Hand-over after the customer visit. They supply accessories to a large phone maker, which sells them beside its phones. They want a folding caged selfie quadcopter with a 4K camera, flown from a phone over Wi-Fi. People will carry it in a bag, open it, film themselves and friends, and put it away.

Volume is 30,000 a year. The phone maker reopens the price every year and asks for second sources, so what we buy should be ordinary catalogue goods where it can be. It sells in the middle of the range: cost counts, but it must not feel like a toy.

What they need:
- Folded, it goes into a bag pocket of 240 x 170 x 60 mm.
- Flying mass 500 g at most.
- 15 minutes of flight on a full battery.
- A flat hand or a cheek against it must not touch a turning propeller. It should survive bumping into a wall at walking pace.
- It opens and closes by hand and stays where it is put, for 2,000 foldings.
- The camera looks from level to straight down, without the aircraft in the picture.
- Video goes on a microSD card (15 x 11 x 1 mm) that the user can take out.
- The user changes the battery without tools and cannot fit it reversed.
- The battery suits their present charger: 7.6 V nominal, through ten flat blades, 0.6 x 2 mm, in a row at 2.54 mm pitch. We may shape the charger's cradle.
- It holds its place hands-off, indoors and out.
- Dry weather, 0 to 35 °C. It may stand switched on for minutes while someone sets up the phone.

On our side: assembly and test lines, a moulding shop and a toolroom, with regular suppliers for castings, turned and milled parts, pressings, springs, extrusions, textiles, packaging, circuit boards, motors and cells.

The designer's answer:

**Four rotors in a bag pocket**

Flight time and the pocket pull against each other, so I start with the rotors. I aim at about 410 g, or 4.0 N, which is 1.0 N per rotor. A three-bladed propeller 96 mm across should lift that at 12,500 rpm for 21 W. Four take 84 W, and the electronics bring the total to about 88 W. Fifteen minutes at 88 W is 22 Wh. Two 2,900 mAh pouch cells in series hold 7.6 V x 2.9 Ah = 22 Wh, weigh 57 g each and match the charger's voltage.

A 76 mm propeller would make a smaller aircraft, but power for the same lift rises as the diameter falls: 21 x 96/76 = 26.5 W each, 110 W in all, and 12 minutes. I keep 96 mm.

Four such propellers in cages need 263 x 215 mm, so a rigid frame cannot enter a 170 mm pocket. I put two rotors in each of two oval cages, 215 x 109 x 25 mm, hinged to a narrow spine between them. Folded upward, the cages would stand on both sides of the 40 mm spine: 40 + 2 x 25 = 90 mm, against 60. Folded down, they meet floor to floor under the spine. With the hinge lines at x ±13.5 and z 13.2, the packet is 215 x 153 x 51 mm. Open, the cage floors are also the feet.

**Motors and cages**

The motor is a catalogue 1806 outrunner, 2,700 rpm per volt, with two 3 x 6 x 2.5 ball bearings. Hover asks about 0.013 N m. Full thrust, 1.5 N at 15,400 rpm, asks half as much again, 0.0195 N m, against 0.019 rated, so full thrust is for short bursts. Each controller allows 6 A for longer, which at 0.0035 N m per ampere is 0.021 N m, and 10 A for a quarter second while the rotor spins up.

Each cage is a moulded ABS basket with a screwed-on ABS grille. At 30,000 aircraft a year the moulds pay. The basket's floor ring lies at least 0.8 mm inside its upper band, so the two mould halves shut on each other through the side windows. Straight walls would need a slide for each window. Only the hinge pockets keep slides. The propellers are glass-filled nylon, PA6-GF30. The nearest piece to a blade tip is the wire cover, about 3 mm away.

The phase wires run in a channel bar between the motors, under that cover and out through the hinge lugs close to the hinge line, where folding moves them least.

**What holds a cage level**

At full thrust one cage pushes up with 3 N at 63.5 mm from its hinge, or 0.19 N m. A detent that a hand can overcome lets go at about the same torque. Even with the cage's weight helping it, a gust or a bump in a climb could fold the aircraft. A separate latch on each cage would hold, but adds pieces and a second hand movement. I let the lugs carry a shoulder above the hinge that bears on the spine's side. It touches at least 6.8 mm above the pin. The detent's springs add 0.12 N m and the cage's weight takes off 0.06, so the push is at most 0.25/0.0068 = 37 N per cage, about 18 N per lug. Ribs across the spine lie behind it. The pins pull outward equally, and the nylon yoke that joins the left and right pins ties them together.

The detent then only holds the cage against its stops. A spring in each lug pushes an acetal cam with 33 to 39 N against notches in the yoke. The flanks rise at 30° at a mean radius of 3.2 mm. Greased, two cams let go at 2 x 39 x tan 36° x 3.2 mm = 0.18 N m, under 2 N at the cage's outer edge. A cage's own weight, about 90 g, asks 0.06 N m. The notches lie 8° beyond each stop, so the cams still press when the cage has arrived and there is no rattle. The hinge pin is a 3 mm stainless shoulder screw, driven from outside through yoke, cam and spring, so it closes the spring as it goes in.

**The battery on top**

A pack in the belly would be covered by the folded cages, and the belly is only 7.5 mm above the ground. On top, between nose and tail towers, the pack lifts straight out and its cells sit over the middle of the rotors. Two spring catches hook its base. A rib on the nose tower stops a reversed pack 10 mm above the contact blades. Four of the ten blades serve each pole: 4 x 7 A = 28 A against a 24 A peak. The middle two carry data. The pack's case is flame-retardant PC-ABS, and its own board cuts the current on overload or heat.

The main board lies under the bay on six screws, in rows at most 44 mm apart, which keeps it from ringing at rotor speed.

**Camera, card and heat in the nose**

A two-axis gimbal would steady roll as well, at the price of another motor and its room. I drive tilt only and leave the rest to electronic stabilisation. The camera weighs about 5 g and hangs less than 4 mm off its axis: 0.2 N mm. Its flat cable adds 0.3. The tilt motor is rated at 1 N mm. The bracket hangs on three silicone grommets.

The lens sees 73.5° to each side of its axis. The cages begin at 83° with the camera level, and at 79° with it looking down.

The video board stands upright behind the camera, and the card is drawn down through a slot in the belly. On a table with the rotors still, no air moves, so I add a 20 mm fan and a finned aluminium spreader. The nose's 3.4 W warm the air by about 12 K. The processor's 1.7 W add 12 K across the spreader at 7 K/W and 2 K across the pad. That is 26 K above the day, 61 °C on a 35 °C day.

For holding its place there are a flow camera and a height sensor looking through the belly, and a satellite receiver under the tail's roof.

To stop the rotors by the battery's button alone, someone would have to reach for a flying aircraft. So the phone's screen is to have a stop key, which halts all four at once. If the flight controller's firmware hangs, a watchdog is to reset it; the motor controllers then get no signal and stop the rotors, which stay off until the user starts them again. The key needs the Wi-Fi, so the aircraft is to land by itself when the link is lost. The model shows none of this software, which must be written and tried before release.

**Assembly and service**

The nose frame is built and plugged up on the bench with camera, fan, lamp, aerial and video board, then goes into the spine shell from below. Catches and main board go in before it. Each cage gets its motors, wires, cover, propellers and grille. Springs, cams, yokes and pins join the two cages, and four screws fix the yokes to the spine. The belly closes with eight screws. A propeller is changed by lifting a grille, which has two screws and two clips.

**Check against the brief**

- Folded size: met, 215 x 153 x 51 mm. Propellers of 108 mm make it about 239 x 165 mm, to be tried in the pocket (step 2 below). The higher spine of step 3 must then keep within the 5 mm left of the 170.
- Mass: met, 410 g. I don't use the rest of the 500 g: these rotors lift 6 N at most, 1.5 times the weight, and at 500 g it would be 1.2. Stronger rotors and larger cells will need that rest, and may need more (step 3 below).
- Flight time: missed. 22 Wh at 88 W is 15 minutes to an empty pack, with no reserve. A fifth left for landing makes it 12 (step 3 below).
- Hand or cheek: the blades lie about 7 mm below the grille's face. At the side windows the tips run about 6 mm inside the wall. How far the grille gives under a push, and how far a cheek bulges into a window, is to be tested.
- Bump into a wall: to be tested; 0.41 kg at 1.5 m/s is 0.5 J.
- Staying open and shut: met by the stops and detents. The 2,000 foldings are to be tested. Dry cams would need about twice the force, so the grease must last.
- Camera range and clear view: met at both ends of the tilt; to be checked again with the larger cages.
- Card: its 11 x 1 mm section passes the belly's 12.5 x 2.6 mm slot, with the cages open. Its socket isn't drawn yet, and must be placed so that a fingernail reaches the card.
- Battery change and reversal: met, with the cages folded. Open, a cage's rim stands 2.4 mm outside the catch and leaves no room for a finger.
- Charger: voltage and blades agree, 7.6 V and ten ways at 2.54 mm for blades of 0.6 x 2 mm. Which blades carry plus, minus and data in their charger I must ask the customer before the battery's board is settled.
- Holding its place: missed in wind, for want of thrust (step 2 below). Indoors and in calm air: to be tested.
- Heat: 61 °C is an estimate, to be tested.
- Cold: not shown. At 0 °C the cells give less charge and voltage; how much must be measured before step 3 fixes their size.
- Price: not costed. Motors, bearings, fan and most screws are catalogue sizes. Second sources are still to be found, first of all for camera module, video processor and tilt motor.

Two weak spots remain. A 12 mm finger can pass between the spokes near the rim, where they are 15 mm apart, and through the side windows. Closer bars would take lift that I don't have. On a half-spent pack I expect only about 1.25 times the weight in thrust, so this is an aircraft for calm air.
Neither can stay. The model that follows doesn't have these changes yet, and all three hold up its release:

1. Set the bars of grille, floor and side windows so close that no finger, a child's included, reaches a blade, and measure the lift they cost.
2. Fit larger propellers and motors, for that lift and for wind, with stronger contacts and wires, since 24 A of the blades' 28 A are already taken. The pocket's 25 mm of spare length let two in a row grow to 108 mm each, and the nose must move forward to keep their cages out of the picture.
3. Fit larger cells, in a longer and higher spine: at the 500 g limit 108 mm propellers hover on 4 x 21 x (500/410)^1.5 x 96/108 = 101 W, and with 4 W of electronics fifteen minutes with a fifth left ask 105 x 0.25/0.8 = 33 Wh, plus what the closer bars cost. Cells of 33 Wh weigh about 170 g against 114 g, and whether the remaining 35 g or so cover all the other changes must be settled first.

design.py (build123d, millimetres) builds the pieces and their assembly, and ends with product, the parts list, where each made piece names the folder of its shop programs. Its other words: bodies: what moves as one, the first standing still; joins: how the copies of a body hold; joints: a tree, each at 0 in the pose drawn; after: joints that move first; holds_by: the pair that keeps a setting, or hand, or load; lifted: off the floor for this move; stops: copies that meet at the end of a range; followers: pushed along until they touch; springs: their two ends; cables: drawn only; order: each copy with the way it comes from, and how far; show: about six seconds of the product at work; comes_out: pulls right out; yearly: how many are made in a year; spec: the ratings, loads, sizes and flows of such a product; drives: what moves each axis; tools: tool points with their payload; balances: it walks, flies, swims or balances. Part 1 of 3:

FILE: design.py
import functools
import math

from build123d import *


ADD, CUT, KEEP = Mode.ADD, Mode.SUBTRACT, Mode.INTERSECT
BOTH = (1, -1)
WALL = 1.2  # shells and covers
DRAFT = 0.6  # degrees, on long faces
SHUT_OFF = 3.5  # degrees, of edges along which one mould half shuts on the other
CORNER_R, NOOK_R, ROOT_R = WALL / 2, 0.4, 0.35  # inside corners of mouldings: between walls, where room is tight, and at the roots of ribs, spokes and bosses

# Axes. The nose points to -y.
ROTOR_X, ROTOR_Y = 77, 53
HINGE_X, HINGE_Z, FOLD = 13.5, 13.2, 90  # the cages fold down, floor to floor
TILT_Y, TILT_Z, TILT = -90, 15.5, 90
# Rotors: side, end, +1 for anticlockwise from above, angle of one blade.
ROTORS = {"front left": (1, -1, -1, 33), "rear left": (1, 1, 1, 86.5), "front right": (-1, -1, 1, 15), "rear right": (-1, 1, -1, 77)}

# Screws: diameter and length under the head
SHELL_SCREW, LONG_SCREW, COVER_SCREW, KEEPER_SCREW = (1.7, 5), (1.7, 8), (1.4, 4), (1.4, 3.5)
MOTOR_SCREW, SPREADER_SCREW, TILT_SCREW, FAN_SCREW = (2, 4), (1.7, 10), (1.2, 2.5), (1.4, 10)
MOTOR_SCREW_HEAD = (5, 0.7)  # a wafer head: 8 MPa on the seat at 0.05 N m
PROP_SCREW, GRILLE_SCREW = (1.6, 3), (2, 5)
PILOT, PILOT_DEPTH, HOLE, BOSS_D = 1.25, 6, 2, 3.8  # for the 1.7 screws
SMALL_PILOT, SMALL_HOLE, SMALL_BOSS_D = 1.05, 1.6, 3.2  # for the 1.4 screws
INSERT_D, INSERT_L = 3, 3  # M2 heat-set insert

# Cage, about its own middle, with the spine toward -x
CAGE_R, CAGE_TOP, BAND_TOP = 54.5, 25, 21.5
WINDOW_TOP, WINDOW_R, KNEE_Z, SILL_Z = 16.4, 2.6, 12, 3
SILL_R, SILL_SHIFT, SILL_IN_R, SILL_IN_SHIFT = 51.7, -0.7, 50.4, -0.9  # the sill lies 0.8 or more inside the band, so that the mould shuts through the windows at 3 degrees
SPOKES, SPOKE_W, SPOKE_H, FLOOR_H = 20, 1.2, 2.4, 2.6
FLOOR_R = 0.5  # where walls, ledge and pillars stand on the floor
SPOKE_STEP = 360 / SPOKES
POST_W = 1.5
OUTER_WINDOWS = ((2.1, 30.3), (32.3, 57.2))  # y from and to, along the outer side
INNER_WINDOW = (2.1, 30.8)
WEB_R, WEB_BAND_R, WEB_END, WEB_RIB_W, WEB_FLARE_R = 49, 52.3, 52, 2.6, 5
LEDGE_X, LEDGE_Z = (48.4, 49.8), 4.2  # the truss's rail stands above the outer sill
TOWER_X, TOWER_D = 42, 5.4  # the two pillars that carry the grille
BRACES = (((TOWER_X, 0), (31.4, 9.5)), ((51.2, 0), (43, 20.5)))  # ribs from pillar and rim to the wheels
SEAT_R, SEAT_RIM_Z, SEAT_Z, SEAT_T = 13.4, 5.3, 2.9, 2
SEAT_VENT_AT, SEAT_VENT_D, SEAT_BORE, SEAT_PILOT_H = 9.2, 4.6, 6.2, 1.5
BAR_W, BAR_SLOT, DUCT_Z, WIRE_TAB_Y, WIRE_TAB_L = 6, 4, 6.3, 18.5, 2.2
JUNCTION_R = 6.2
COVER_SCREWS = ((0.4, 0), (-49.4, 42), (-49.4, -42))
COVER_TAB, COVER_TAB_TOP, COVER_EDGE, COVER_NOSE = (33.5, 51.2), 19.5, -51.8, 4.8
RIM_R, RIM_W, RIM_SPLIT_Z, LIP_Z = 53.8, 1.4, 23, 20.3
CLIP_W, CLIP_R, CLIP_Z, NIB_W, NIB_R, NIB_Z = 6.4, (51.9, 53.05), 17.4, 3, 52.5, 18.8  # a loop at each end of the grille clicks over a nib in the band
HUB_RING_R, GRILLE_BOSS_D = 11.7, 6.8
SPOKE_HUB_Z, SPOKE_RIM_Z = 22.7, 21.8

# Hinge
LUG_Y, LUG_R, LUG_UNDER = (31, 52), 4.3, 4
LUG_X, LUG_TOP = HINGE_X - ROTOR_X, HINGE_Z + LUG_R
LUG_PLAY, LUG_NOTCH_TOP, LUG_SHOULDER_X = 0.3, 20, 19.9  # the open cage's shoulder bears on the spine's side
WIRE_WAY_Y, CAM_POCKET_Y = (32.2, 36.5), 44.9
HEEL_X, HEEL_Y = 20, (49.6, 52)  # the folded cage's heel bears on the yoke's foot
CAM_D, CAM_CUP_D, CAM_HEAD_D, CAM_Y, CAM_HEAD_Y = 6.75, 4.85, 8.2, 48, (52.9, 54.2)
CAM_KEY_W, CAM_PLAY, LEAD_IN = 2.4, 0.08, 0.3
CAM_TOOTH, CAM_TOOTH_R = 0.8, (2.4, 4)
CAM_TIP, CAM_RAMP, CAM_BIAS = 12, 25, 8  # degrees: a tooth's tip, its flank, which rises at 30, and how far past each stop its notch lies
PIN_D, PIN_HEAD_D, PIN_HEAD_H, PIN_SOCKET, PIN_BORE = 3, 4.8, 1.6, (2, 1.1), 3.2
PIN_THREAD, PIN_PITCH, PIN_THREAD_L, PIN_NECK = 2.5, 0.45, 5.5, (2.2, 0.5)
PIN_INSERT_D, PIN_INSERT_L = 3.5, 6  # M2.5 heat-set insert
YOKE_Y, YOKE_DECK, YOKE_DECK_T, YOKE_FOOT = (54.5, 58.5), (8.6, 51.4), 3.2, (3.1, 49)
YOKE_SCREW, YOKE_BOSS_D, YOKE_SOCKET = (5.5, 54.5), 4.3, 1
# 33 to 39 N. Two cams let a cage go at 0.2 N m greased and 0.45 N m dry; they would lock only at a friction of 0.6
DETENT_SPRING = {"wire": 0.75, "outer": 4.7, "active_coils": 5, "free_length": 11.2, "fitted_length": CAM_HEAD_Y[0] - CAM_POCKET_Y}

# Motor, size 1806, from its mounting face
BELL_R, BELL_Z, BELL_TOP, BELL_CAP_T = 11.4, 3.1, 12.8, 2
MOTOR_BASE_R, MOTOR_BASE_T, MOTOR_HOLE_SPANS, MOTOR_ARMS = 10.5, 2, (16, 12), (45, 135, 225, 315)  # M2 in the arms; the wires leave between two of them
STATOR_R, STACK_Z, STACK_H, COIL_OVER, TEETH, MAGNETS = 9, 3.4, 6, 0.9, 9, 12
SHAFT_D, SPIGOT_D, TUBE_R = 3, 5.4, 3.8
BEARING_D, BEARING_H, BEARING_Z = 6, 2.5, (0, 7.6)  # MR63ZZ

# Propeller. Stations: radius, leading edge, trailing edge, their heights, thickness.
BLADES, PROP_R, TIP_CORNER = 3, 47.7, 2.5
STATIONS = ((8.5, 4.4, -4.6, 17.2, 12.6, 1.7), (16.5, 6.3, -9.9, 17.1, 10.2, 1.6), (24.5, 7.4, -10.3, 17, 10.7, 1.45),
            (32.5, 7.6, -9.2, 16.9, 11.8, 1.3), (40.5, 7.4, -8.1, 16.8, 12.8, 1.2), (48.5, 7.1, -7.1, 16.7, 13.6, 1.1))
BLADE_EDGE, CAMBER = 0.7, 0.045
HUB_R, HUB_Z, HUB_TOP, SKIRT_R = 13.1, SEAT_Z + BELL_TOP, 18, 11.7
NOTCH_R, NOTCH_W = 8.2, 9.5
PROP_SCREW_R, PROP_HEAD_H, DIMPLE_R, DIMPLE_D, DIMPLE_ANGLE = 7.4, 1.3, 10.3, 2.6, 20

# Spine
SPINE_R, SPINE_HALF = 20, 80
BELLY_Z, SEAM_Z, SHOULDER_Z, SPINE_TOP = 7.5, 10, 46.8, 48
TOP_BEVEL, BELLY_BEVEL = 2, 2.5
ROOF_Z, BELLY_IN_Z = SPINE_TOP - WALL, BELLY_Z + WALL
BAY_Z, BAY_Y = 26, (-56.5, 67.7)
DECK_Z = BAY_Z - 1.3
RAIL_L, RAIL_X, GROOVE_L, GROOVE_X = 3.5, 16.3, 1.8, 17.5  # the battery's T-shaped ends run in these
LABEL_X, LABEL_Y, LABEL_DEPTH = 16.5, (-51, 57.5), 0.15
LIGHT_W, LIGHT_Y, LIGHT_Z, LIGHT_GUIDE_Z = 1.6, -94, 44, 35.6
NOTCH_X, NOTCH_TOP, NOTCH_BACK = 10, 23.7, -81.7  # 0.7 round the camera, which it stops a few degrees past each end of the tilt
NOSE_SCREWS, HOLD_SCREWS, TAIL_SCREWS = ([(s * x, y) for x, y in row for s in BOTH] for row in (((14.4, -85.5),), ((15, -15.5), (15, 15.5)), ((13.5, 76),)))  # of the belly
BELLY_POST_Z, BELLY_LIP_Z, WELL_D, WELL_BORE = 11, 11.2, 5.5, 3.5
ROOF_BOSS_D, ROOF_BOSS_Z = 3.4, ROOF_Z - PILOT_DEPTH  # short and cored to the roof, which stays free of sinks
CROSS_RIBS, CROSS_RIB_W, CROSS_RIB_Z, BOSS_RIBS, BOSS_RIB_X = (32.5, 38, 43.5), 1.4, 20.4, (52.8, 56.2), 8.5  # behind the lugs' shoulders and through the yokes' bosses
VENT, VENT_X, VENT_ROWS = (1.4, 8), (-9, -6, -3, 0, 3, 6, 9), (-42, -21, -10.5, 0, 10.5, 21, 42)
NOSE_VENT_X, INLET_Y, OUTLET_Y = range(-15, 16, 3), -76, -60  # the fan's air comes in before the video board and leaves behind it

# Battery and its catches
PACK_GAP, PACK_Z, PACK_BASE_T, PACK_LIP = 0.15, BAY_Z + 0.1, 1.2, 0.95
PACK_BASE_Z = PACK_Z + 0.3  # the base lies behind the case's rim, which keeps its gate's stub off the bay's floor
PACK_LEAD, PACK_LEAD_H, PACK_END_EXTRA = (0.7, 0.45), 2, 0.3  # the ends' lead-in, across and along, in their thicker wall
KEY_W, KEY_L, KEY_TOP, KEY_PLAY = 1.2, 2.4, 43, 0.5  # a rib on the nose tower stops a reversed battery 10 above the blades
BUTTON, BUTTON_Y = (10, 4.4), 58.2
CONTACTS, CONTACT_PITCH, CONTACT_Y, CONTACT_TOP = 10, 2.54, 61.5, 32.3  # battery blade connector, 2.54 pitch
BLADE_T, BLADE_W, CONTACT_BAR_W = 0.6, 2, 3
SOCKET_H, SOCKET_W, FORK_W, FORK_T, FORK_NIP, CONTACT_TAIL = 8.5, 3.4, 1.8, 0.25, 0.02, 0.6
TRAY_Z, TRAY_T, TRAY_RIB_W = 29.3, 0.5, 0.9
CELL, CELL_Y, CELL_Z = (35, 99, 7.8), -1.3, TRAY_Z + TRAY_T  # the foam above them leaves room for swelling
FUSE, FUSE_X = (6.1, 2.7, 2.7), -9  # size 2410
CELL_FOAM, CELL_FOAM_Y = (28, 30), (-30, 28)
PACK_BOARD_X, PACK_BOARD_Y, PACK_BOARD_Z = 18, (48.8, 65.6), PACK_Z + 0.2 + SOCKET_H
PACK_SCREWS = ((14.5, 56.8), (-14.5, 56.8))
SWITCH_W, SWITCH_H, SWITCH_TRAVEL, SWITCH_Y, BUTTON_PLAY = 3.6, 2, 0.25, 56.8, 0.2
CATCH_X, CATCH_HALF, CATCH_Z, CATCH_TRAVEL = (11, 20.8), 9, 23.1, 1.6
CATCH_BACK_T, CATCH_EAR, CATCH_PLAY, CATCH_FOOT_Z, CATCH_OPENING_X, CATCH_TAB = 1.5, 10.9, 0.08, 21.6, 8.6, 2
HOOK_X, HOOK_HALF, HOOK_TOP, HOOK_BARB = (12, 13.3), 8, 29.1, 0.75  # it lets go after 0.65, before the catch is flush
CATCH_SPRING_Z, CATCH_SPRING_X = 23.1, 0.6
CATCH_SPRING = {"wire": 0.35, "outer": 3, "active_coils": 10, "free_length": 14, "fitted_length": CATCH_X[0] - CATCH_SPRING_X}
KEEPER, KEEPER_T, KEEPER_Z, KEEPER_SCREWS = (29, 16), 0.5, 21.5, ((0, 5.5), (0, -5.5))
CATCH_TAB_Z = KEEPER_Z - KEEPER_T - 0.3

# Camera
CAMERA_X, CAMERA_R, LENS_HOLE, LENS_BEZEL = 9.3, 7.5, 8.2, 0.8
FLEX_W, FLEX_T = 5, 0.08  # the necked, moving length of the flat cable, which asks 0.3 N mm of the tilt motor
CAMERA_HOLLOW, PEG_D, PEG_SPREAD, ROTOR_PEG_R = (-98, -92.7), 1.2, 5.9, 3.5
LENS_D, LENS_Y, SENSOR_W, SENSOR_Y = 7.6, -98.9, 8.5, (-91.5, -87.5)
TILT_MOTOR_R, TILT_ROTOR_X, TILT_STATOR_X, TILT_HOLES = 6, (5.5, 8.8), 9.9, 2.8
CHEEK_Z, CHEEK_T, CHEEK_Y, BRIDGE_Z, BRIDGE_EAR = 10.8, 1.2, (-92.8, -84), 26.4, 3
GROMMETS, GROMMET_D, GROMMET_NECK, GROMMET_FLANGE = ((9.5, -76), (-9.5, -76), (0, -94.3)), 5, 3.6, 1.2
GROMMET_BORE, GROMMET_HEAD_D, SQUEEZE = 2.4, 4.6, 0.2  # each flange, and the thermal pad, is squeezed by so much
PIVOT_D, PIVOT_L, PIVOT_HEAD, PIVOT_SEAT, PIVOT_BORE, PIVOT_X, PIVOT_BOSS_D = 2, 5, (3.2, 0.7), 1.98, 2.2, 12.4, 4.2

# Nose frame and fan
FRAME_Z, FRAME_R, FRAME_SCREWS, FRAME_SOCKET = 33, 18.25, ((14.5, -79.5), (-14.5, -79.5)), 1
FRAME_TOP, FRAME_WAY, FRAME_WALL_Y, FRAME_GATE_X = FRAME_Z + WALL, (3, 3.5), -93.3, 17.8
FAN_W, FAN_H, FAN_Y, FAN_BORE, FAN_HUB_D, FAN_HOLE_SPAN, FAN_BLADES = 20, 6, -81.8, 19, 9, 16, 5

# Boards and sensors
BOARD_T = 1
MAIN_X, MAIN_Y, MAIN_Z, MAIN_EARS = 16.5, (-51.3, 70), 18, (18.2, 11.8)
MAIN_SCREWS = ((13.3, 65.6), (-13.3, 65.6), (0, 22), (0, -22), (4, -48), (-4, -48))  # spans of 44 ring above 600 Hz; the rotors reach 270
VIDEO_X, VIDEO_Y, VIDEO_Z, VIDEO_RIB_X, VIDEO_GRIP = 18.2, -68.5, (10, 43.5), (12.5, 13.7), 1.5
CHIP_W, CHIP_T, CHIP_Z, PAD_W, PAD_T = 18, 2.2, 33.6, 16, 1
SPREADER, SPREADER_T, SPREADER_HOLES, SPREADER_FOOT = (33, 19), 1.5, 12.8, 3.6
FIN_T, FIN_H, FIN_PITCH, FINS = 1, 5, 2.5, 9  # and one more outside each screw
GPS_W, GPS_H, GPS_Y, PATCH, TAPE = 20, 6.5, 81, (18, 4), (16, 1)
FLOW_W, FLOW_H, FLOW_Y, FLOW_LENS_D = 10, 6, 76, 6
RANGER, RANGER_Y, RANGER_EYES, RANGER_EYE_D = (16, 8, 4), 87.5, 4, 4.6
AERIAL, AERIAL_Z, LAMP_Y = (22, 7, 0.3), 40, -96.5
STATUS_LED, THERMISTOR = (3.2, 3, 1.2), (2.5, 2, 1)
PHASE_WIRE_D = 1.3  # 22 AWG in thin silicone

# Sockets and wire pads, each in its board's own x and y
MOTOR_SOCKET, PHASE_PADS = (7.8, 5.2), (-3, -1, 3)
LINK_SOCKET, VIDEO_LINK_SOCKET = (11.4, -47.5), (12.3, 20.2)
GPS_SOCKET, FLOW_SOCKET, RANGER_SOCKET = (0, 66.7), (-5, 66.7), (5, 66.7)
CAMERA_SOCKET, TILT_SOCKET, AERIAL_SOCKET = (0, 19.5), (12.7, 17), (-15, 39.8)
FAN_SOCKET, LAMP_SOCKET = (-10.6, 21.2), (-10.6, 14.5)  # JST SH, two ways and three
CELL_PADS = {"plus": (-14, 51.4), "minus": (-6, 51.4), "middle": (15, 51)}
THERMISTOR_PADS = ((-3, 50.5), (-1, 50.5))


# Features that the pieces share. Inside a BuildPart each one adds, cuts or keeps by its mode.

def lean(height, angle=DRAFT):
    return abs(height) * math.tan(math.radians(angle))


def polar(radius, angle):
    return radius * math.cos(math.radians(angle)), radius * math.sin(math.radians(angle))


def face(points):
    return Face(Wire.make_polygon(points))


def oval(radius, z, half, shift=0):
    """A slot along y: two half circles, half to each side of the middle."""
    with BuildSketch(Plane.XY.offset(z)) as sketch:
        with Locations((shift, 0)):
            SlotCenterToCenter(2 * half, 2 * radius, rotation=90)
    return sketch.sketch.face()


def ovals(rows, half, mode=ADD):
    """A body through rows of (radius, z) or (radius, z, shift along x)."""
    return loft([oval(r, z, half, *shift) for r, z, *shift in rows], ruled=True, mode=mode)


def pad(xs, ys, root, tip, mode=ADD, draft=DRAFT, plane=Plane.XY):
    """A block or pocket that has these sizes at its root and narrows toward its tip."""
    (x0, x1), (y0, y1) = sorted(xs), sorted(ys)
    ends = [[(x0 + d, y0 + d, z), (x1 - d, y0 + d, z), (x1 - d, y1 - d, z), (x0 + d, y1 - d, z)] for z, d in ((root, 0), (tip, lean(tip - root, draft)))]
    return loft([plane * face(end) for end in ends], ruled=True, mode=mode)


def peg(at, d, root, tip, mode=ADD, draft=DRAFT, plane=Plane.XY):
    """A round boss or hole that is d across at its tip and widens toward its root."""
    ends = ((root, d / 2 + lean(tip - root, draft)), (tip, d / 2))
    return loft([plane * Face(Wire.make_circle(r, Plane((*at, z)))) for z, r in ends], ruled=True, mode=mode)


def rib(start, end, section, end_section=None):
    """A straight rib in plan, whose section is given as (across, z)."""
    across = (Vector(end) - Vector(start)).normalized().cross(Vector(0, 0, 1))
    ends = [face([Vector(*at, z) + across * u for u, z in points]) for at, points in ((start, section), (end, end_section or section))]
    return Solid.make_loft([f.outer_wire() for f in ends], ruled=True)


def turned(points, at=(0, 0), start=0, arc=360, mode=ADD):
    """The outline (radius, z) revolved about an upright axis."""
    outline = face([Vector(*at) + Vector(*polar(r, start), z) for r, z in points])
    return revolve(outline, Axis((*at, 0), (0, 0, 1)), arc, mode=mode)


def corners(part, way=-1):
    """The edges at which a part's faces meet at about a right angle: its inside corners, or with way = 1 its outside ones."""
    sides = {}
    for side in part.faces():
        for edge in side.edges():
            sides.setdefault(edge, []).append(side.normal_at(edge @ 0.5))
    return ShapeList(edge for edge, normals in sides.items() if way * normals[0].cross(normals[-1]).dot(edge % 0.5) > 0.8)


def level(edges, *heights):
    """Those of the edges that lie at one of these heights."""
    return edges.filter_by(lambda edge: any(all(abs((edge @ u).Z - z) < 0.01 for u in (0, 0.5, 1)) for z in heights))


def span(half, middle=0):
    return middle - half, middle + half


def sided(side, values):
    return tuple(side * v for v in values)


ALONG_X = Plane.YZ  # sizes are (y, z), depth is x
ALONG_Y = Plane.ZX  # sizes are (z, x), depth is y


# Wing

WHEELS = ((0, ROTOR_Y), (0, -ROTOR_Y))
MOTOR_HOLES = [polar(MOTOR_HOLE_SPANS[k % 2] / 2, angle) for k, angle in enumerate(MOTOR_ARMS)]
SPOKE_ANGLES = [SPOKE_STEP * (k + 0.5) for k in range(SPOKES)]
CAGE_OUTSIDE = ((SILL_R - 0.5, 0, SILL_SHIFT), (SILL_R, SILL_Z, SILL_SHIFT), (CAGE_R - 0.1, KNEE_Z), (CAGE_R, WINDOW_TOP), (CAGE_R - 0.1, BAND_TOP))
CAGE_INSIDE = ((SILL_IN_R - 0.1, 0, SILL_IN_SHIFT), (SILL_IN_R, SILL_Z, SILL_IN_SHIFT), (CAGE_R - WALL - 0.35, KNEE_Z + 0.2), (CAGE_R - WALL - 0.1, WINDOW_TOP), (CAGE_R - WALL, BAND_TOP))


def arch(x, y0, y1, corner):
    """One end of a window in the basket's wall: square on the sill, round under the band."""
    taper = lean(WINDOW_TOP - SILL_Z)
    with BuildSketch(ALONG_X.offset(x)) as sketch:
        Polygon((y0, SILL_Z), (y1, SILL_Z), (y1 - taper, WINDOW_TOP), (y0 + taper, WINDOW_TOP), align=None)
        fillet(sketch.vertices().group_by(Axis.Y)[-1], corner)
    return sketch.sketch.face().outer_wire()


def side_window(side, ys, corner):
    return Solid.make_loft([arch(side * x, *sorted(ys), corner) for x in (WEB_R - 3, CAGE_R + 2)], ruled=True)


def end_window(posts):
    """The window between two radial posts of these widths."""
    slope = math.tan(math.radians(SPOKE_STEP / 2))
    return Solid.make_loft([arch(x, posts[0] / 2 - x * slope, x * slope - posts[1] / 2, WINDOW_R) for x in (WEB_R - 3, CAGE_R + 2)], ruled=True)


def basket_wall():
    with BuildPart() as wall:
        ovals(CAGE_OUTSIDE, ROTOR_Y)
        ovals(CAGE_INSIDE, ROTOR_Y, CUT)
        count = SPOKES // 2 - 1
        for k in range(count):
            window = end_window((0.6 if k == 0 else POST_W, 0.6 if k == count - 1 else POST_W))
            for end in BOTH:
                placed = Pos(0, ROTOR_Y) * Rot(Z=SPOKE_STEP * (k + 1)) * window
                add(placed if end > 0 else placed.mirror(Plane.XZ), mode=CUT)
        for end in BOTH:
            add([side_window(1, sided(end, ys), 1.5) for ys in OUTER_WINDOWS], mode=CUT)
            add([side_window(-1, sided(end, ys), 1) for ys in (INNER_WINDOW, WIRE_WAY_Y)], mode=CUT)
    return wall.part


def outer_web():
    """The open truss between the wheels on the outer side of the floor."""
    rail = SILL_IN_R + SILL_IN_SHIFT - 1.2
    with BuildSketch() as windows:
        Polygon((8, -36), (rail, -36), (rail, 36), (8, 36), align=None)
        with Locations(*WHEELS):
            Circle(WEB_BAND_R, mode=CUT)
        with Locations((TOWER_X, 0)):
            Circle(WEB_FLARE_R, mode=CUT)
        with Locations((rail, 0)):
            Rectangle(2 * (rail - TOWER_X), 2 * WEB_RIB_W, mode=CUT)
        for (x0, y0), (x1, y1) in BRACES:
            for end in BOTH:
                with Locations(Location(((x0 + x1) / 2 - 1, end * (y0 + y1) / 2), math.degrees(math.atan2(end * (y1 - y0), x1 - x0)))):
                    Rectangle(math.dist((x0, y0), (x1, y1)) + 6, WEB_RIB_W, mode=CUT)
        offset(amount=-0.7)
        offset(amount=0.7)
    with BuildSketch() as web:
        Polygon((0, -WEB_END), (rail + 1.6, -WEB_END), (rail + 1.6, WEB_END), (0, WEB_END), align=None)
        with Locations(*WHEELS):
            Circle(WEB_R - 0.2, mode=CUT)
        add(windows.sketch, mode=CUT)
    return web.sketch


def duct(inset, edge, root, tip, draft=DRAFT):
    """The waisted web between the wheels on the inner side, which carries the wires to the hinges."""
    with BuildPart() as web:
        pad((edge, 0), span(WEB_END - inset), root, tip, draft=draft)
        for at in WHEELS:
            peg(at, 2 * (WEB_R + inset), tip, root, CUT, draft)
        peg((COVER_NOSE - JUNCTION_R, 0), 2 * (JUNCTION_R - inset), root, tip, draft=draft)
    return web.part


def lug_pocket(end):
    """Cores the arm from below, between its ribs and up to the basket's wall."""
    with BuildPart() as pocket:
        pad((LUG_X + LUG_R + 0.2, 0), sided(end, (WIRE_WAY_Y[1] + WALL - 0.1, HEEL_Y[0] + 0.1)), -1, WINDOW_TOP - 0.1)
        ovals([(r + 0.05, *rest) for r, *rest in CAGE_OUTSIDE], ROTOR_Y, CUT)
        pad(span(CAGE_R + LUG_R + 2), span(ROTOR_Y), 0, -2, CUT)
        fillet(corners(pocket.part, 1) - level(pocket.edges(), 0), CORNER_R)
    return pocket.part


def lug(end):
    """A hinge lug: a barrel for the detent, and an arm that is cored from below, with a shoulder above and three ribs below; the outer rib is the heel."""
    top, under = HINGE_Z + LUG_R, HINGE_Z - LUG_UNDER
    wall_x = -CAGE_R + 0.5
    with BuildPart() as wire_way:
        mouth = sided(end, (LUG_Y[0] - 1, LUG_Y[1]))
        pad((LUG_X - LUG_R - 1, LUG_X + LUG_R), mouth, under - 1, HINGE_Z, draft=0)
        peg((HINGE_Z, LUG_X), 2 * (LUG_R - WALL), *mouth, draft=0, plane=ALONG_Y)
        pad((LUG_X, wall_x + 3), sided(end, (WIRE_WAY_Y[0], LUG_Y[1])), under - 1, WINDOW_TOP - 0.1)
        pad((LUG_X - 2 * LUG_R, 0), sided(end, (0, WIRE_WAY_Y[1] + lean(HINGE_Z + PIN_INSERT_D / 2 - under + 1))), under - 1, top, KEEP)
    with BuildPart() as part:
        peg((HINGE_Z, LUG_X), 2 * LUG_R, *sided(end, LUG_Y), draft=0, plane=ALONG_Y)
        pad((LUG_X, wall_x), sided(end, LUG_Y), under, top, draft=0)
        pad((-CAGE_R - 1.5, wall_x + 1), sided(end, LUG_Y), under, KNEE_Z, draft=0)
        pad((LUG_SHOULDER_X - ROTOR_X - lean(LUG_NOTCH_TOP - top), wall_x + 0.6), sided(end, LUG_Y), top, BAND_TOP)
        fillet(level(corners(part.part), top).sort_by(Axis.X)[0], CORNER_R)
        for ys in ((LUG_Y[0] + 0.05, WIRE_WAY_Y[0] - 0.05), (WIRE_WAY_Y[1] + 0.05, LUG_Y[1])):
            pad((HEEL_X - ROTOR_X - lean(under), wall_x + 3), sided(end, ys), under, 0)
        ovals([(r + 0.3, *rest) for r, *rest in CAGE_INSIDE], ROTOR_Y, CUT)
        with BuildSketch(ALONG_X):
            back = LUG_Y[0] + lean(LUG_R + 1)
            Polygon(*[(end * y, z) for y, z in ((LUG_Y[0], HINGE_Z), (back, HINGE_Z + LUG_R + 1), (LUG_Y[0] - 1, HINGE_Z), (back, HINGE_Z - LUG_R - 1))], align=None)
        extrude(amount=ROTOR_X, both=True, mode=CUT)
        add([lug_pocket(end), wire_way.part], mode=CUT)
    return part.part


def lug_bore(end):
    """The pocket for spring and cam, two slots through the barrel for the cam's keys, and the hole for the pin's insert"""
    mouth, slot_end = LUG_Y[1], CAM_Y - (CAM_HEAD_Y[0] - LUG_Y[1]) - 0.1
    with BuildPart() as bore:
        peg((0, 0), CAM_D - 2 * lean(mouth - CAM_POCKET_Y), end * mouth, end * CAM_POCKET_Y, plane=ALONG_Y)
        peg((0, 0), CAM_D - 0.2, end * mouth, end * (mouth - LEAD_IN), draft=45, plane=ALONG_Y)
        pad(span(LUG_R + 0.6), span(CAM_KEY_W / 2), end * mouth, end * slot_end, plane=ALONG_Y)
        peg((0, 0), PIN_INSERT_D - 0.15, end * CAM_POCKET_Y, end * (CAM_POCKET_Y - PIN_INSERT_L - 1), draft=0.5, plane=ALONG_Y)
    return Pos(LUG_X, 0, HINGE_Z) * bore.part


def nib(end):
    """Square below, with a lead-in above."""
    band = CAGE_R - WALL
    section = ((band + 0.4, NIB_Z), (NIB_R, NIB_Z), (NIB_R, NIB_Z + 0.4), (band, LIP_Z), (band + 0.4, LIP_Z))
    return extrude(face([(-NIB_W / 2, end * (ROTOR_Y + r), z) for r, z in section]), NIB_W, (1, 0, 0), mode=Mode.PRIVATE)


def clip_window(end):
    return pad((NIB_Z - 0.1, LIP_Z), span(NIB_W / 2 + 0.3), end * (ROTOR_Y + CLIP_R[1] + 0.2), end * (ROTOR_Y + CLIP_R[0]), Mode.PRIVATE, 0, ALONG_Y)


def tower_core(side):
    return peg((side * TOWER_X, 0), TOWER_D - 2 * WALL, 0, BAND_TOP - INSERT_L - 1.5 - WALL, Mode.PRIVATE)


def tab_window(end):
    """The opening under each tab that keeps the wires in the bar."""
    top, side = DUCT_Z - WALL, BAR_SLOT / 2 + 0.1
    more = 0.2 + lean(top + 1, SHUT_OFF)
    window = pad((-0.6 - more, side + more), span(WIRE_TAB_L / 2 + more, end * WIRE_TAB_Y), -1, top, Mode.PRIVATE, SHUT_OFF)
    return window & pad((-side, side), span(ROTOR_Y), -1, top, Mode.PRIVATE)


def motor_seat():
    with BuildPart() as seat:
        turned(((0, SEAT_Z - SEAT_T), (SEAT_R - WALL, SEAT_Z - SEAT_T), (SEAT_R - WALL + 0.05, 0), (SEAT_R, 0), (SEAT_R - 0.1, SEAT_RIM_Z),
                (SEAT_R - WALL + 0.1, SEAT_RIM_Z), (SEAT_R - WALL + 0.05, SEAT_Z), (0, SEAT_Z)))
        fillet(corners(seat.part), CORNER_R)
        Hole(SEAT_BORE / 2, 2 * SEAT_Z)
        with Locations(*MOTOR_HOLES):
            Hole(MOTOR_SCREW[0] / 2 + 0.1, 2 * SEAT_Z)
        with PolarLocations(SEAT_VENT_AT, 4):
            Hole(SEAT_VENT_D / 2, 2 * SEAT_Z)
        for angle in MOTOR_ARMS:  # ribs that centre the motor's base
            pad((MOTOR_BASE_R + 0.05, SEAT_R - 0.6), span(0.5), SEAT_Z, SEAT_Z + SEAT_PILOT_H, plane=Plane((0, 0, 0), (*polar(1, angle), 0), (0, 0, 1)))
    return seat.part


@functools.cache
def make_basket():
    spoke = ((-SPOKE_W / 2, 0), (SPOKE_W / 2, 0), (SPOKE_W / 2 - 0.08, SPOKE_H), (0.08 - SPOKE_W / 2, SPOKE_H))
    duct_edge = SILL_IN_SHIFT - SILL_IN_R - 0.3
    with BuildPart() as basket:
        # floor: truss, wire duct, channel bar and spokes
        extrude(outer_web(), FLOOR_H)
        pad(LEDGE_X, span(WEB_END - 0.1), FLOOR_H - 0.2, LEDGE_Z)
        for at in WHEELS:
            peg(at, 2 * WEB_R - 0.3, LEDGE_Z + 1, FLOOR_H - 0.3, CUT)
        add(duct(0, duct_edge, 0, DUCT_Z, 1))
        pad(span(BAR_W / 2), span(ROTOR_Y - SEAT_R + 1), 0, DUCT_Z - 0.2)
        spokes = []
        for _, y in WHEELS:
            for angle in SPOKE_ANGLES:
                way = Vector(polar(1, angle))
                outward = way.Y * y > 0
                if outward or abs(way.X) > 0.2:
                    length = SILL_IN_R + 0.4 + SILL_IN_SHIFT * way.X if outward else WEB_R + 0.5
                    spokes.append(rib(*[tuple(Vector(0, y) + way * r)[:2] for r in (SEAT_R - 0.5, length)], spoke))
        add(spokes)
        # motor seats
        for at in WHEELS:
            add(Pos(*at) * motor_seat())
        # wire ways
        add(duct(1.15, duct_edge - 1, DUCT_Z + 1, WALL, 1), mode=CUT)
        pad(span(BAR_SLOT / 2), span(ROTOR_Y - SEAT_R - 0.2), DUCT_Z, WALL, CUT)
        pad(span(BAR_SLOT / 2 - 0.1), span(ROTOR_Y - SEAT_R + 2.5), DUCT_Z, SEAT_Z + 0.1, CUT)
        add(basket_wall())
        # pillars for the grille, bosses for the wire cover
        for side in BOTH:
            peg((side * TOWER_X, 0), TOWER_D, 0, BAND_TOP)
        fillet(level(corners(basket.part), WALL, FLOOR_H, SILL_Z).filter_by(lambda edge: edge.length > 10), FLOOR_R)
        for end in BOTH:  # tabs over the wires
            pad((-0.6, BAR_SLOT / 2 + 0.5), span(WIRE_TAB_L / 2, end * WIRE_TAB_Y), DUCT_Z - WALL, DUCT_Z - 0.2, draft=0)
            add(tab_window(end), mode=CUT)
        add(rib((TOWER_X, 0), (CAGE_R, 0), ((-0.8, 0.5), (0.8, 0.5), (0.55, LIP_Z - 0.3), (-0.55, LIP_Z - 0.3))) & ovals([(r - 0.5, *rest) for r, *rest in CAGE_OUTSIDE], ROTOR_Y, Mode.PRIVATE))
        # rounded ends of the outer pillar's rib and of the spokes
        upright = corners(basket.part).filter_by(lambda edge: abs((edge % 0.5).Z) > 0.9)
        rib_ends = upright.filter_by_position(Axis.X, TOWER_X, CAGE_R).filter_by_position(Axis.Y, -1, 1).filter_by_position(Axis.Z, LEDGE_Z, BAND_TOP)
        fillet(rib_ends + upright.filter_by(lambda edge: abs(edge.length - SPOKE_H) < 0.1 and (edge @ 0.5).Z < SPOKE_H), ROOT_R)
        for side in BOTH:
            add(tower_core(side), mode=CUT)
            peg((side * TOWER_X, 0), INSERT_D - 0.1, BAND_TOP, BAND_TOP - INSERT_L - 1.5, CUT)
        for at in COVER_SCREWS:
            peg(at, SMALL_BOSS_D, WALL / 2, DUCT_Z)
            peg(at, SMALL_PILOT, DUCT_Z, DUCT_Z - COVER_SCREW[1], CUT)
        for end in BOTH:
            add(nib(end))
            add(lug(end))
            add(lug_bore(end), mode=CUT)
    return basket.part


def grille_section(width, bottom, top=CAGE_TOP):
    """A rib of the grille: widest at the parting, bevelled on top."""
    half = width / 2
    side = ((half - 0.03, bottom), (half, RIM_SPLIT_Z), (half - 0.03, top - 0.25), (half - 0.25, top))
    return side + tuple((-u, z) for u, z in side[::-1])


def spoke_root(radius, way, bottom):
    """Rounds both corners in which a spoke along x meets a ring's face of this radius: its outside, or with way = -1 its inside."""
    bite = ROOT_R - 0.03
    across = SPOKE_W / 2 + bite
    along = math.sqrt((radius + way * bite) ** 2 - across ** 2)
    with BuildPart() as root:
        for tip in (bottom, CAGE_TOP - 0.4):
            pad((along, along - way * 2 * ROOT_R), span(across), RIM_SPLIT_Z, tip, draft=1)
            for side in BOTH:
                peg((along, side * across), 2 * ROOT_R, tip, RIM_SPLIT_Z, CUT, 1)
    return root.part


@functools.cache
def make_grille():
    wheel_r = ROTOR_Y - 0.08
    at_hub, at_rim = (grille_section(SPOKE_W, z, CAGE_TOP - 0.1) for z in (SPOKE_HUB_Z, SPOKE_RIM_Z))
    lip = CAGE_R - WALL - 0.1
    hub_root = spoke_root(HUB_RING_R + (SPOKE_W + 0.05) / 2, 1, SPOKE_HUB_Z + 0.05)
    rim_root, wheel_root = (spoke_root(r, -1, SPOKE_RIM_Z + 0.1) for r in (RIM_R - RIM_W - 0.2, wheel_r - SPOKE_W / 2))
    with BuildPart() as grille:
        ovals(((lip - 0.05, LIP_Z), (lip, BAND_TOP)), ROTOR_Y)
        ovals(((RIM_R - 0.05, BAND_TOP), (RIM_R, RIM_SPLIT_Z), (RIM_R - 0.05, CAGE_TOP - 0.6), (RIM_R - 0.55, CAGE_TOP)), ROTOR_Y)
        ovals(((RIM_R - RIM_W - 0.1, LIP_Z), (RIM_R - RIM_W - 0.2, RIM_SPLIT_Z), (RIM_R - RIM_W - 0.1, CAGE_TOP)), ROTOR_Y, CUT)
        ribs = []
        for at in WHEELS:
            turned([(wheel_r + u, z) for u, z in grille_section(SPOKE_W, BAND_TOP + 0.1, CAGE_TOP - 0.05)], at, 183 if at[1] > 0 else 3, 174)
            turned([(HUB_RING_R + u, z) for u, z in grille_section(SPOKE_W + 0.05, SPOKE_HUB_Z - 0.2)], at)
            ribs += [rib(*[tuple(Vector(at) + Vector(polar(r, angle)))[:2] for r in (HUB_RING_R, wheel_r - 0.15)], at_hub, at_rim) for angle in SPOKE_ANGLES]
            ribs += [Pos(*at) * Rot(Z=angle) * root for angle in SPOKE_ANGLES for root in (hub_root, rim_root if polar(1, angle)[1] * at[1] > 0 else wheel_root)]
        add(ribs)
        for end in BOTH:
            pad(span(CLIP_W / 2), [end * (ROTOR_Y + r) for r in CLIP_R], RIM_SPLIT_Z, CLIP_Z)
            add(clip_window(end), mode=CUT)
        for side in BOTH:
            add(rib((side * 9, 0), (side * wheel_r, 0), grille_section(SPOKE_W, SPOKE_RIM_Z - 0.1, CAGE_TOP - 0.08)))
            add([rib(*[(side * x, end * y) for x, y in brace], at_rim) for brace in BRACES for end in BOTH])
            radius, head = GRILLE_BOSS_D / 2, CAGE_TOP - GRILLE_SCREW[0]
            turned(((0, BAND_TOP), (radius - 0.05, BAND_TOP), (radius, RIM_SPLIT_Z), (radius - 0.05, CAGE_TOP - 0.3), (radius - 0.3, CAGE_TOP), (0, CAGE_TOP)), (side * TOWER_X, 0))
            with Locations((side * TOWER_X, 0, CAGE_TOP)):
                CounterBoreHole(GRILLE_SCREW[0] / 2 + 0.1, 2.1, CAGE_TOP - head, CAGE_TOP - LIP_Z)
    return grille.part


@functools.cache
def make_wire_cover():
    top, rake = DUCT_Z + WALL, lean(COVER_TAB_TOP - DUCT_Z, 3)
    with BuildPart() as cover:
        add(duct(0, COVER_EDGE, DUCT_Z, top, 0))
        for end in BOTH:
            # uprights that hide the wires where they leave for the hinges
            rows = ((COVER_EDGE, 1.05, DUCT_Z, 0), (COVER_EDGE - rake, 0.95, COVER_TAB_TOP, lean(COVER_TAB_TOP - DUCT_Z)))
            loft([face([(x + u, end * y, z) for u, y in ((0, COVER_TAB[0] + d), (t, COVER_TAB[0] + d), (t, COVER_TAB[1] - d), (0, COVER_TAB[1] - d))]) for x, t, z, d in rows], ruled=True)
        with Locations((0, 0, top)):
            with Locations(*COVER_SCREWS):
                Hole(SMALL_HOLE / 2, 2 * WALL)
            with Locations((-TOWER_X, 0)):
                Hole(TOWER_D / 2 + 0.3, 2 * WALL)
    return cover.part


def camber(station, across):
    """Height of a blade's middle line at a place across its chord."""
    _, lead, trail, lead_z, trail_z, _ = station
    u = (across - trail) / (lead - trail)
    return trail_z + (lead_z - trail_z) * u + 4 * CAMBER * (lead - trail) * u * (1 - u)


def blade_section(station):
    x, lead, trail, *_, thick = station
    places = (trail, (lead + trail) / 2, lead)
    upper, lower = ([Vector(x, y, camber(station, y) + way * t / 2) for y, t in zip(places, (BLADE_EDGE, thick, BLADE_EDGE + 0.2))] for way in BOTH)
    return Wire([Edge.make_three_point_arc(*upper), Edge.make_line(upper[2], lower[2]), Edge.make_three_point_arc(*lower[::-1]), Edge.make_line(lower[0], upper[0])])


def blade():
    with BuildPart() as part:
        add(Solid.make_loft([blade_section(s) for s in STATIONS]))
        with BuildSketch() as tip:
            _, lead, trail, *_ = STATIONS[-1]
            root = STATIONS[0][0] - 1
            Polygon((root, -20), (PROP_R - 6, trail - 2.5), (PROP_R, trail), (PROP_R + 0.3, 0), (PROP_R, lead), (PROP_R - 6, lead + 2), (root, 20), align=None)
            fillet([v for v in tip.vertices() if abs(v.X - PROP_R) < 0.01], TIP_CORNER + 1)
        extrude(amount=HUB_TOP + 1, mode=KEEP)
    return part.part


def skirt_edge(across):
    """The hub's skirt ends along a slope just under each blade's root."""
    return min(13.1 + 0.5 * across, HUB_Z - 0.3)


@functools.cache
def make_propeller_ccw():
    lobes = [360 / BLADES * k for k in range(BLADES)]
    with BuildPart() as skirt:
        turned(((0, 8), (HUB_R, 8), (HUB_R - 0.2, HUB_TOP - 0.5), (HUB_R - 0.7, HUB_TOP), (0, HUB_TOP)))
        with BuildSketch(ALONG_X.offset(SKIRT_R / 2 + 1)):
            Polygon(*[(y, skirt_edge(y)) for y in (-8.5, 4.6, 8.5)], (8.5, HUB_TOP), (-8.5, HUB_TOP), align=None)
        extrude(amount=HUB_R, mode=KEEP)
        add(blade())
    with BuildPart() as propeller:
        turned(((0, HUB_Z), (HUB_R - 1, HUB_Z), (HUB_R - 1, HUB_TOP), (0, HUB_TOP)))
        add([Rot(Z=angle) * skirt.part for angle in lobes])
        peg((0, 0), 2 * SKIRT_R, 7, HUB_Z, CUT)
        with BuildSketch() as notches:
            with PolarLocations(0, BLADES, 180 / BLADES):
                with BuildSketch(mode=Mode.PRIVATE) as notch:
                    Polygon((NOTCH_R, -2.4), (HUB_R + 1, -NOTCH_W / 2 - 1.6), (HUB_R + 1, NOTCH_W / 2 + 1.6), (NOTCH_R, 2.4), align=None)
                    fillet(notch.vertices().group_by(Axis.X)[0], 2.5)
                add(notch.sketch)
        extrude(amount=HUB_TOP + 1, mode=CUT)
        with Locations((0, 0, HUB_TOP)):
            Hole(SPIGOT_D / 2 + 0.05, HUB_TOP)
            with PolarLocations(PROP_SCREW_R, BLADES):
                CounterBoreHole(PROP_SCREW[0] / 2 + 0.1, 1.75, PROP_HEAD_H, HUB_TOP - HUB_Z)
            with PolarLocations(DIMPLE_R, BLADES, DIMPLE_ANGLE):
                Hole(DIMPLE_D / 2, 0.8)  # cups for balancing
    return propeller.part


@functools.cache
def make_propeller_cw():
    with BuildPart() as propeller:
        add(make_propeller_ccw())
        mirror(about=Plane.XZ, mode=Mode.REPLACE)
    return propeller.part


# Hinge and detent, about the hinge line

CAM_LIFT = CAM_TOOTH * CAM_BIAS / CAM_RAMP
FOOT_Z = HINGE_Z + HINGE_X - HEEL_X


def cam_teeth(angle, base, more=0):
    """Two opposite teeth with helical flanks, standing on y = base; more enlarges them to notches."""
    inner, outer = CAM_TOOTH_R[0] - 2 * more, CAM_TOOTH_R[1] + 6 * more
    with BuildPart() as teeth:
        for middle in (angle, angle + 180):
            rows = [(base + rise, CAM_TIP / 2 + CAM_RAMP * (1 - rise / CAM_TOOTH)) for rise in (-0.15, CAM_TOOTH + more)]
            loft([ALONG_Y * face([(*polar(r, middle + way * half), y) for r, way in ((inner - 1, 1), (outer + 1.5, 1), (outer + 1.5, -1), (inner - 1, -1))]) for y, half in rows], ruled=True)
        add(ALONG_Y * ring(2 * outer, 2 * inner, base - 1, base + 2 * CAM_TOOTH), mode=KEEP)
    return teeth.part


def yoke_notches():
    """The notches lie a little past both stops, so that the cams stay on their flanks and hold the cage against the stop without play."""
    return [Pos(side * HINGE_X, 0, HINGE_Z) * cam_teeth(side * angle, YOKE_Y[0], 0.1) for side in BOTH for angle in (-CAM_BIAS, FOLD + CAM_BIAS)]


@functools.cache
def make_detent_cam():
    """A cup over the spring. Two keys at the barrel's full radius turn it with the lug, and let it slide under load"""
    back, key = CAM_HEAD_Y[0], CAM_KEY_W / 2 - CAM_PLAY
    with BuildPart() as keys:
        rows = ((back, key), (CAM_Y + 2 * LEAD_IN, key - lean(back - CAM_Y)), (CAM_Y, key - LEAD_IN))
        loft([ALONG_Y * face([(u * CAM_HEAD_D, v * half, y) for u, v in ((1, 1), (-1, 1), (-1, -1), (1, -1))]) for y, half in rows], ruled=True)
        peg((0, 0), CAM_HEAD_D - 0.2, back, CAM_Y, KEEP, plane=ALONG_Y)
    with BuildPart() as cam:
        peg((0, 0), CAM_D - 2 * (CAM_PLAY + lean(LUG_Y[1] - CAM_Y)), back, CAM_Y, plane=ALONG_Y)
        add(keys.part)
        peg((0, 0), CAM_HEAD_D, *CAM_HEAD_Y, draft=0, plane=ALONG_Y)
        add(cam_teeth(0, YOKE_Y[0] - CAM_LIFT))
        peg((0, 0), CAM_CUP_D - 0.08, CAM_Y, back, CUT, 0.5, ALONG_Y)
        peg((0, 0), PIN_BORE - 0.1, *CAM_HEAD_Y, CUT, plane=ALONG_Y)
    return cam.part


@functools.cache
def make_hinge_yoke():
    """Carries one pin and one notched face for each wing, and the foot that stops both when folded"""
    under, ear = LUG_TOP - YOKE_DECK_T, LUG_R - 0.1
    with BuildPart() as yoke:
        pad((HINGE_Z - ear + 0.3, LUG_TOP), span(HINGE_X), *YOKE_Y, plane=ALONG_Y)
        pad((under, LUG_TOP), span(YOKE_DECK[0]), YOKE_Y[0], YOKE_DECK[1], plane=ALONG_Y)
        pad((FOOT_Z, FOOT_Z + 3), span(YOKE_FOOT[0]), YOKE_Y[0], YOKE_FOOT[1], plane=ALONG_Y)
        pad((FOOT_Z + 2, under + 1), span(1.4), YOKE_Y[0], YOKE_FOOT[1], plane=ALONG_Y)
        for side in BOTH:
            axis = (HINGE_Z, side * HINGE_X)
            peg(axis, 2 * ear, *YOKE_Y, plane=ALONG_Y)
            peg(axis, PIN_BORE, *YOKE_Y[::-1], CUT, plane=ALONG_Y)
            peg(axis, PIN_BORE - 0.1, YOKE_Y[1], YOKE_Y[1] - LEAD_IN, CUT, 45, ALONG_Y)
            add(head_room(side), mode=CUT)
        add(yoke_notches(), mode=CUT)
        add(yoke_holes(), mode=CUT)
    return yoke.part


def head_room(side):
    """The way for a yoke screw and its driver."""
    return pad((FOOT_Z, LUG_TOP - YOKE_DECK_T), span(1.9, side * YOKE_SCREW[0]), YOKE_Y[0], YOKE_SCREW[1] + 1.9, Mode.PRIVATE, 0, ALONG_Y)


def yoke_holes():
    with BuildPart() as holes:
        for side in BOTH:
            at = (side * YOKE_SCREW[0], YOKE_SCREW[1])
            peg(at, HOLE, LUG_TOP, LUG_TOP - YOKE_DECK_T)
            peg(at, YOKE_BOSS_D + 0.15, LUG_TOP + 1, LUG_TOP - YOKE_SOCKET, draft=3)
    return holes.part


PIN_HEAD_Y = YOKE_Y[1] + 0.05
PIN_SHANK_L = PIN_HEAD_Y - CAM_POCKET_Y
PIN_L = PIN_SHANK_L + PIN_THREAD_L

@functools.cache
def make_hinge_pin():
    """A shoulder screw, driven from outside through yoke, cam and spring. It draws the spring shut, seats on its insert and takes the spring's push"""
    head, shank, thread, neck = PIN_HEAD_D / 2, PIN_D / 2, PIN_THREAD / 2, PIN_NECK[0] / 2
    with BuildPart() as pin:
        turned(((0, -PIN_HEAD_H), (head, -PIN_HEAD_H), (head, 0), (shank, 0), (shank, PIN_SHANK_L), (neck, PIN_SHANK_L), (neck, PIN_SHANK_L + PIN_NECK[1]),
                (thread, PIN_SHANK_L + PIN_NECK[1]), (thread, PIN_L), (0, PIN_L)))
        with BuildSketch(Plane.XY.offset(-PIN_HEAD_H)):
            RegularPolygon(PIN_SOCKET[0] / 2, 6, major_radius=False)
        extrude(amount=PIN_SOCKET[1], mode=CUT)
    return pin.part


@functools.cache
def make_hinge_insert():
    return ring(PIN_INSERT_D, PIN_THREAD, -PIN_INSERT_L, 0)


def ring(outer, inner, z0, z1):
    with BuildPart() as part:
        turned(((inner / 2, z0), (outer / 2, z0), (outer / 2, z1), (inner / 2, z1)))
    return part.part


def coil(spring):
    return ring(spring["outer"], spring["outer"] - 2 * spring["wire"], 0, spring["fitted_length"])


@functools.cache
def make_detent_spring():
    return coil(DETENT_SPRING)


# Rotor motor, from its mounting face

CAP_Z = BELL_TOP - BELL_CAP_T


@functools.cache
def make_motor_base():
    with BuildPart() as base:
        with BuildSketch():
            Circle(MOTOR_BASE_R)
            with PolarLocations(MOTOR_BASE_R - 1, 4):
                Circle(3.8, mode=CUT)
            with Locations(*MOTOR_HOLES):
                Circle(MOTOR_SCREW[0] / 2, mode=CUT)
        extrude(amount=MOTOR_BASE_T)
        peg((0, 0), 2 * TUBE_R, 0, BEARING_Z[1] + BEARING_H, draft=0)
        Hole(BEARING_D / 2 - 0.6)
        for z in BEARING_Z:
            peg((0, 0), BEARING_D, z, z + BEARING_H, CUT, 0)
    return base.part


@functools.cache
def make_motor_stator():
    with BuildPart() as stator:
        with BuildSketch(Plane.XY.offset(STACK_Z)):
            Circle(STATOR_R)
            Circle(STATOR_R - 0.7, mode=CUT)
            with PolarLocations(STATOR_R, TEETH, 180 / TEETH):
                Rectangle(3, 1.4, mode=CUT)
            with PolarLocations((STATOR_R + TUBE_R) / 2, TEETH):
                Rectangle(STATOR_R - TUBE_R - 0.6, 1.4)
            Circle(TUBE_R + 1)
            Circle(TUBE_R, mode=CUT)
        extrude(amount=STACK_H)
    return stator.part


@functools.cache
def make_motor_coils():
    with BuildPart() as one:
        with BuildSketch(ALONG_X.offset(TUBE_R + 1.1)):
            with Locations((0, STACK_Z + STACK_H / 2)):
                RectangleRounded(3.3, STACK_H + 2 * COIL_OVER, 1.2)
                Rectangle(1.4, STACK_H, mode=CUT)
        extrude(amount=STATOR_R - TUBE_R - 2)
    with BuildPart() as coils:
        with PolarLocations(0, TEETH):
            add(one.part)
    return coils.part


@functools.cache
def make_motor_bearing():
    with BuildPart() as bearing:
        add(ring(BEARING_D, SHAFT_D + 0.02, 0, BEARING_H))
        for z in (0, BEARING_H - 0.2):
            add(ring(BEARING_D - 0.9, SHAFT_D + 0.9, z, z + 0.2), mode=CUT)
    return bearing.part


@functools.cache
def make_motor_bell():
    with BuildPart() as bell:
        turned(((SHAFT_D / 2, CAP_Z - 0.6), (SHAFT_D / 2 + 0.5, CAP_Z - 0.6), (SHAFT_D / 2 + 0.5, CAP_Z), (BELL_R - 0.9, CAP_Z), (BELL_R - 0.9, BELL_Z), (BELL_R, BELL_Z),
                (BELL_R, BELL_TOP - 1), (BELL_R - 1, BELL_TOP), (SPIGOT_D / 2, BELL_TOP), (SPIGOT_D / 2, HUB_TOP - SEAT_Z - 0.3), (SPIGOT_D / 2 - 0.3, HUB_TOP - SEAT_Z), (SHAFT_D / 2, HUB_TOP - SEAT_Z)))
        with BuildSketch(Plane.XY.offset(CAP_Z)):
            with PolarLocations(BELL_R - 0.5, BLADES, 180 / BLADES):
                RectangleRounded(9, 9, 3)
            with PolarLocations(PROP_SCREW_R, BLADES):
                Circle(PROP_SCREW[0] / 2)
        extrude(amount=BELL_CAP_T, mode=CUT)
    return bell.part


@functools.cache
def make_motor_magnets():
    with BuildPart() as magnets:
        for k in range(MAGNETS):
            turned([(r, STACK_Z + z) for r, z in ((STATOR_R + 0.3, 0), (BELL_R - 0.9, 0), (BELL_R - 0.9, STACK_H), (STATOR_R + 0.3, STACK_H))], start=360 / MAGNETS * k, arc=300 / MAGNETS)
    return magnets.part


@functools.cache
def make_motor_shaft():
    top = HUB_TOP - SEAT_Z
    with BuildPart() as shaft:
        turned(((0, -1.2), (SHAFT_D / 2, -1.2), (SHAFT_D / 2, top - 0.2), (SHAFT_D / 2 - 0.2, top), (0, top)))
        add(make_motor_clip(), mode=CUT)
    return shaft.part


@functools.cache
def make_motor_clip():
    return ring(4.8, 2.3, -0.55, -0.1)


# Spine

SHOULDER_R = SPINE_R - lean(SHOULDER_Z - SEAM_Z)
SPINE_OUTSIDE = ((SPINE_R, SEAM_Z), (SHOULDER_R, SHOULDER_Z), (SHOULDER_R - TOP_BEVEL, SPINE_TOP))
SPINE_INSIDE = ((SPINE_R - WALL, SEAM_Z), (SHOULDER_R - WALL, SHOULDER_Z - 0.6), (SHOULDER_R - WALL - 1, ROOF_Z))
BAY_ENDS = ((BAY_Y[0], 1), (BAY_Y[1], -1))
GROMMET_TOP = BRIDGE_Z + WALL + GROMMET_FLANGE
VIDEO_SLOT = (VIDEO_Y - BOARD_T - 0.1, VIDEO_Y + 0.1)
CONTACT_HALF = CONTACTS * CONTACT_PITCH / 2


def bay_plan(z, shrink, lead=(0, 0)):
    """The battery's outline with its T-shaped ends, drawn in by shrink, and by lead across and along."""
    half = [(x - shrink - lead[0], y + way * (along + step * (shrink + lead[1]))) for y, way in BAY_ENDS
            for x, along, step in ((GROOVE_X, 0, 1), (GROOVE_X, GROOVE_L, -1), (RAIL_X, GROOVE_L, -1), (RAIL_X, RAIL_L, 1), (SPINE_R + 3, RAIL_L, 1))[::way]]
    return face([(x, y, z) for x, y in half + [(-x, y) for x, y in half[::-1]]])


def spine_room():
    """The inside of the spine: a shallow hold under the bay, and the two towers."""
    with BuildPart() as room:
        ovals(SPINE_INSIDE, SPINE_HALF)
        pad(span(SPINE_R + 3), (BAY_Y[0] - WALL - 0.3, BAY_Y[1] + WALL + 0.3), SPINE_TOP, DECK_Z, CUT)
        fillet(corners(room.part, 1).filter_by_position(Axis.Z, DECK_Z - 0.1, SPINE_TOP), CORNER_R)
    return room.part


def bay():
    """The room for the battery, between the towers."""
    with BuildPart() as room:
        loft([bay_plan(BAY_Z, 0), bay_plan(SPINE_TOP + 1, -lean(SPINE_TOP + 1 - BAY_Z))], ruled=True)
        fillet(corners(room.part, 1).filter_by_position(Axis.Z, BAY_Z - 0.1, SPINE_TOP).filter_by_position(Axis.X, -SPINE_R, SPINE_R), NOOK_R)
    return room.part


def lug_notches():
    return [((side * (HINGE_X - LUG_R - 0.5), side * (SPINE_R + 1)), sided(end, (LUG_Y[0] - LUG_PLAY, LUG_Y[1] + LUG_PLAY))) for side in BOTH for end in BOTH]


def catch_opening(side):
    """What the bay's edge gives up to a catch."""
    with BuildPart() as opening:
        pad(sided(side, (CATCH_OPENING_X, SPINE_R + 1)), span(CATCH_HALF + 0.2), BAY_Z + 1, DECK_Z, ADD, 0)
        pad(sided(side, (SPINE_R - WALL - 1, SPINE_R + 1)), span(CATCH_HALF + 0.2), DECK_Z, CATCH_Z - 0.1, ADD, 0)
    return opening.part
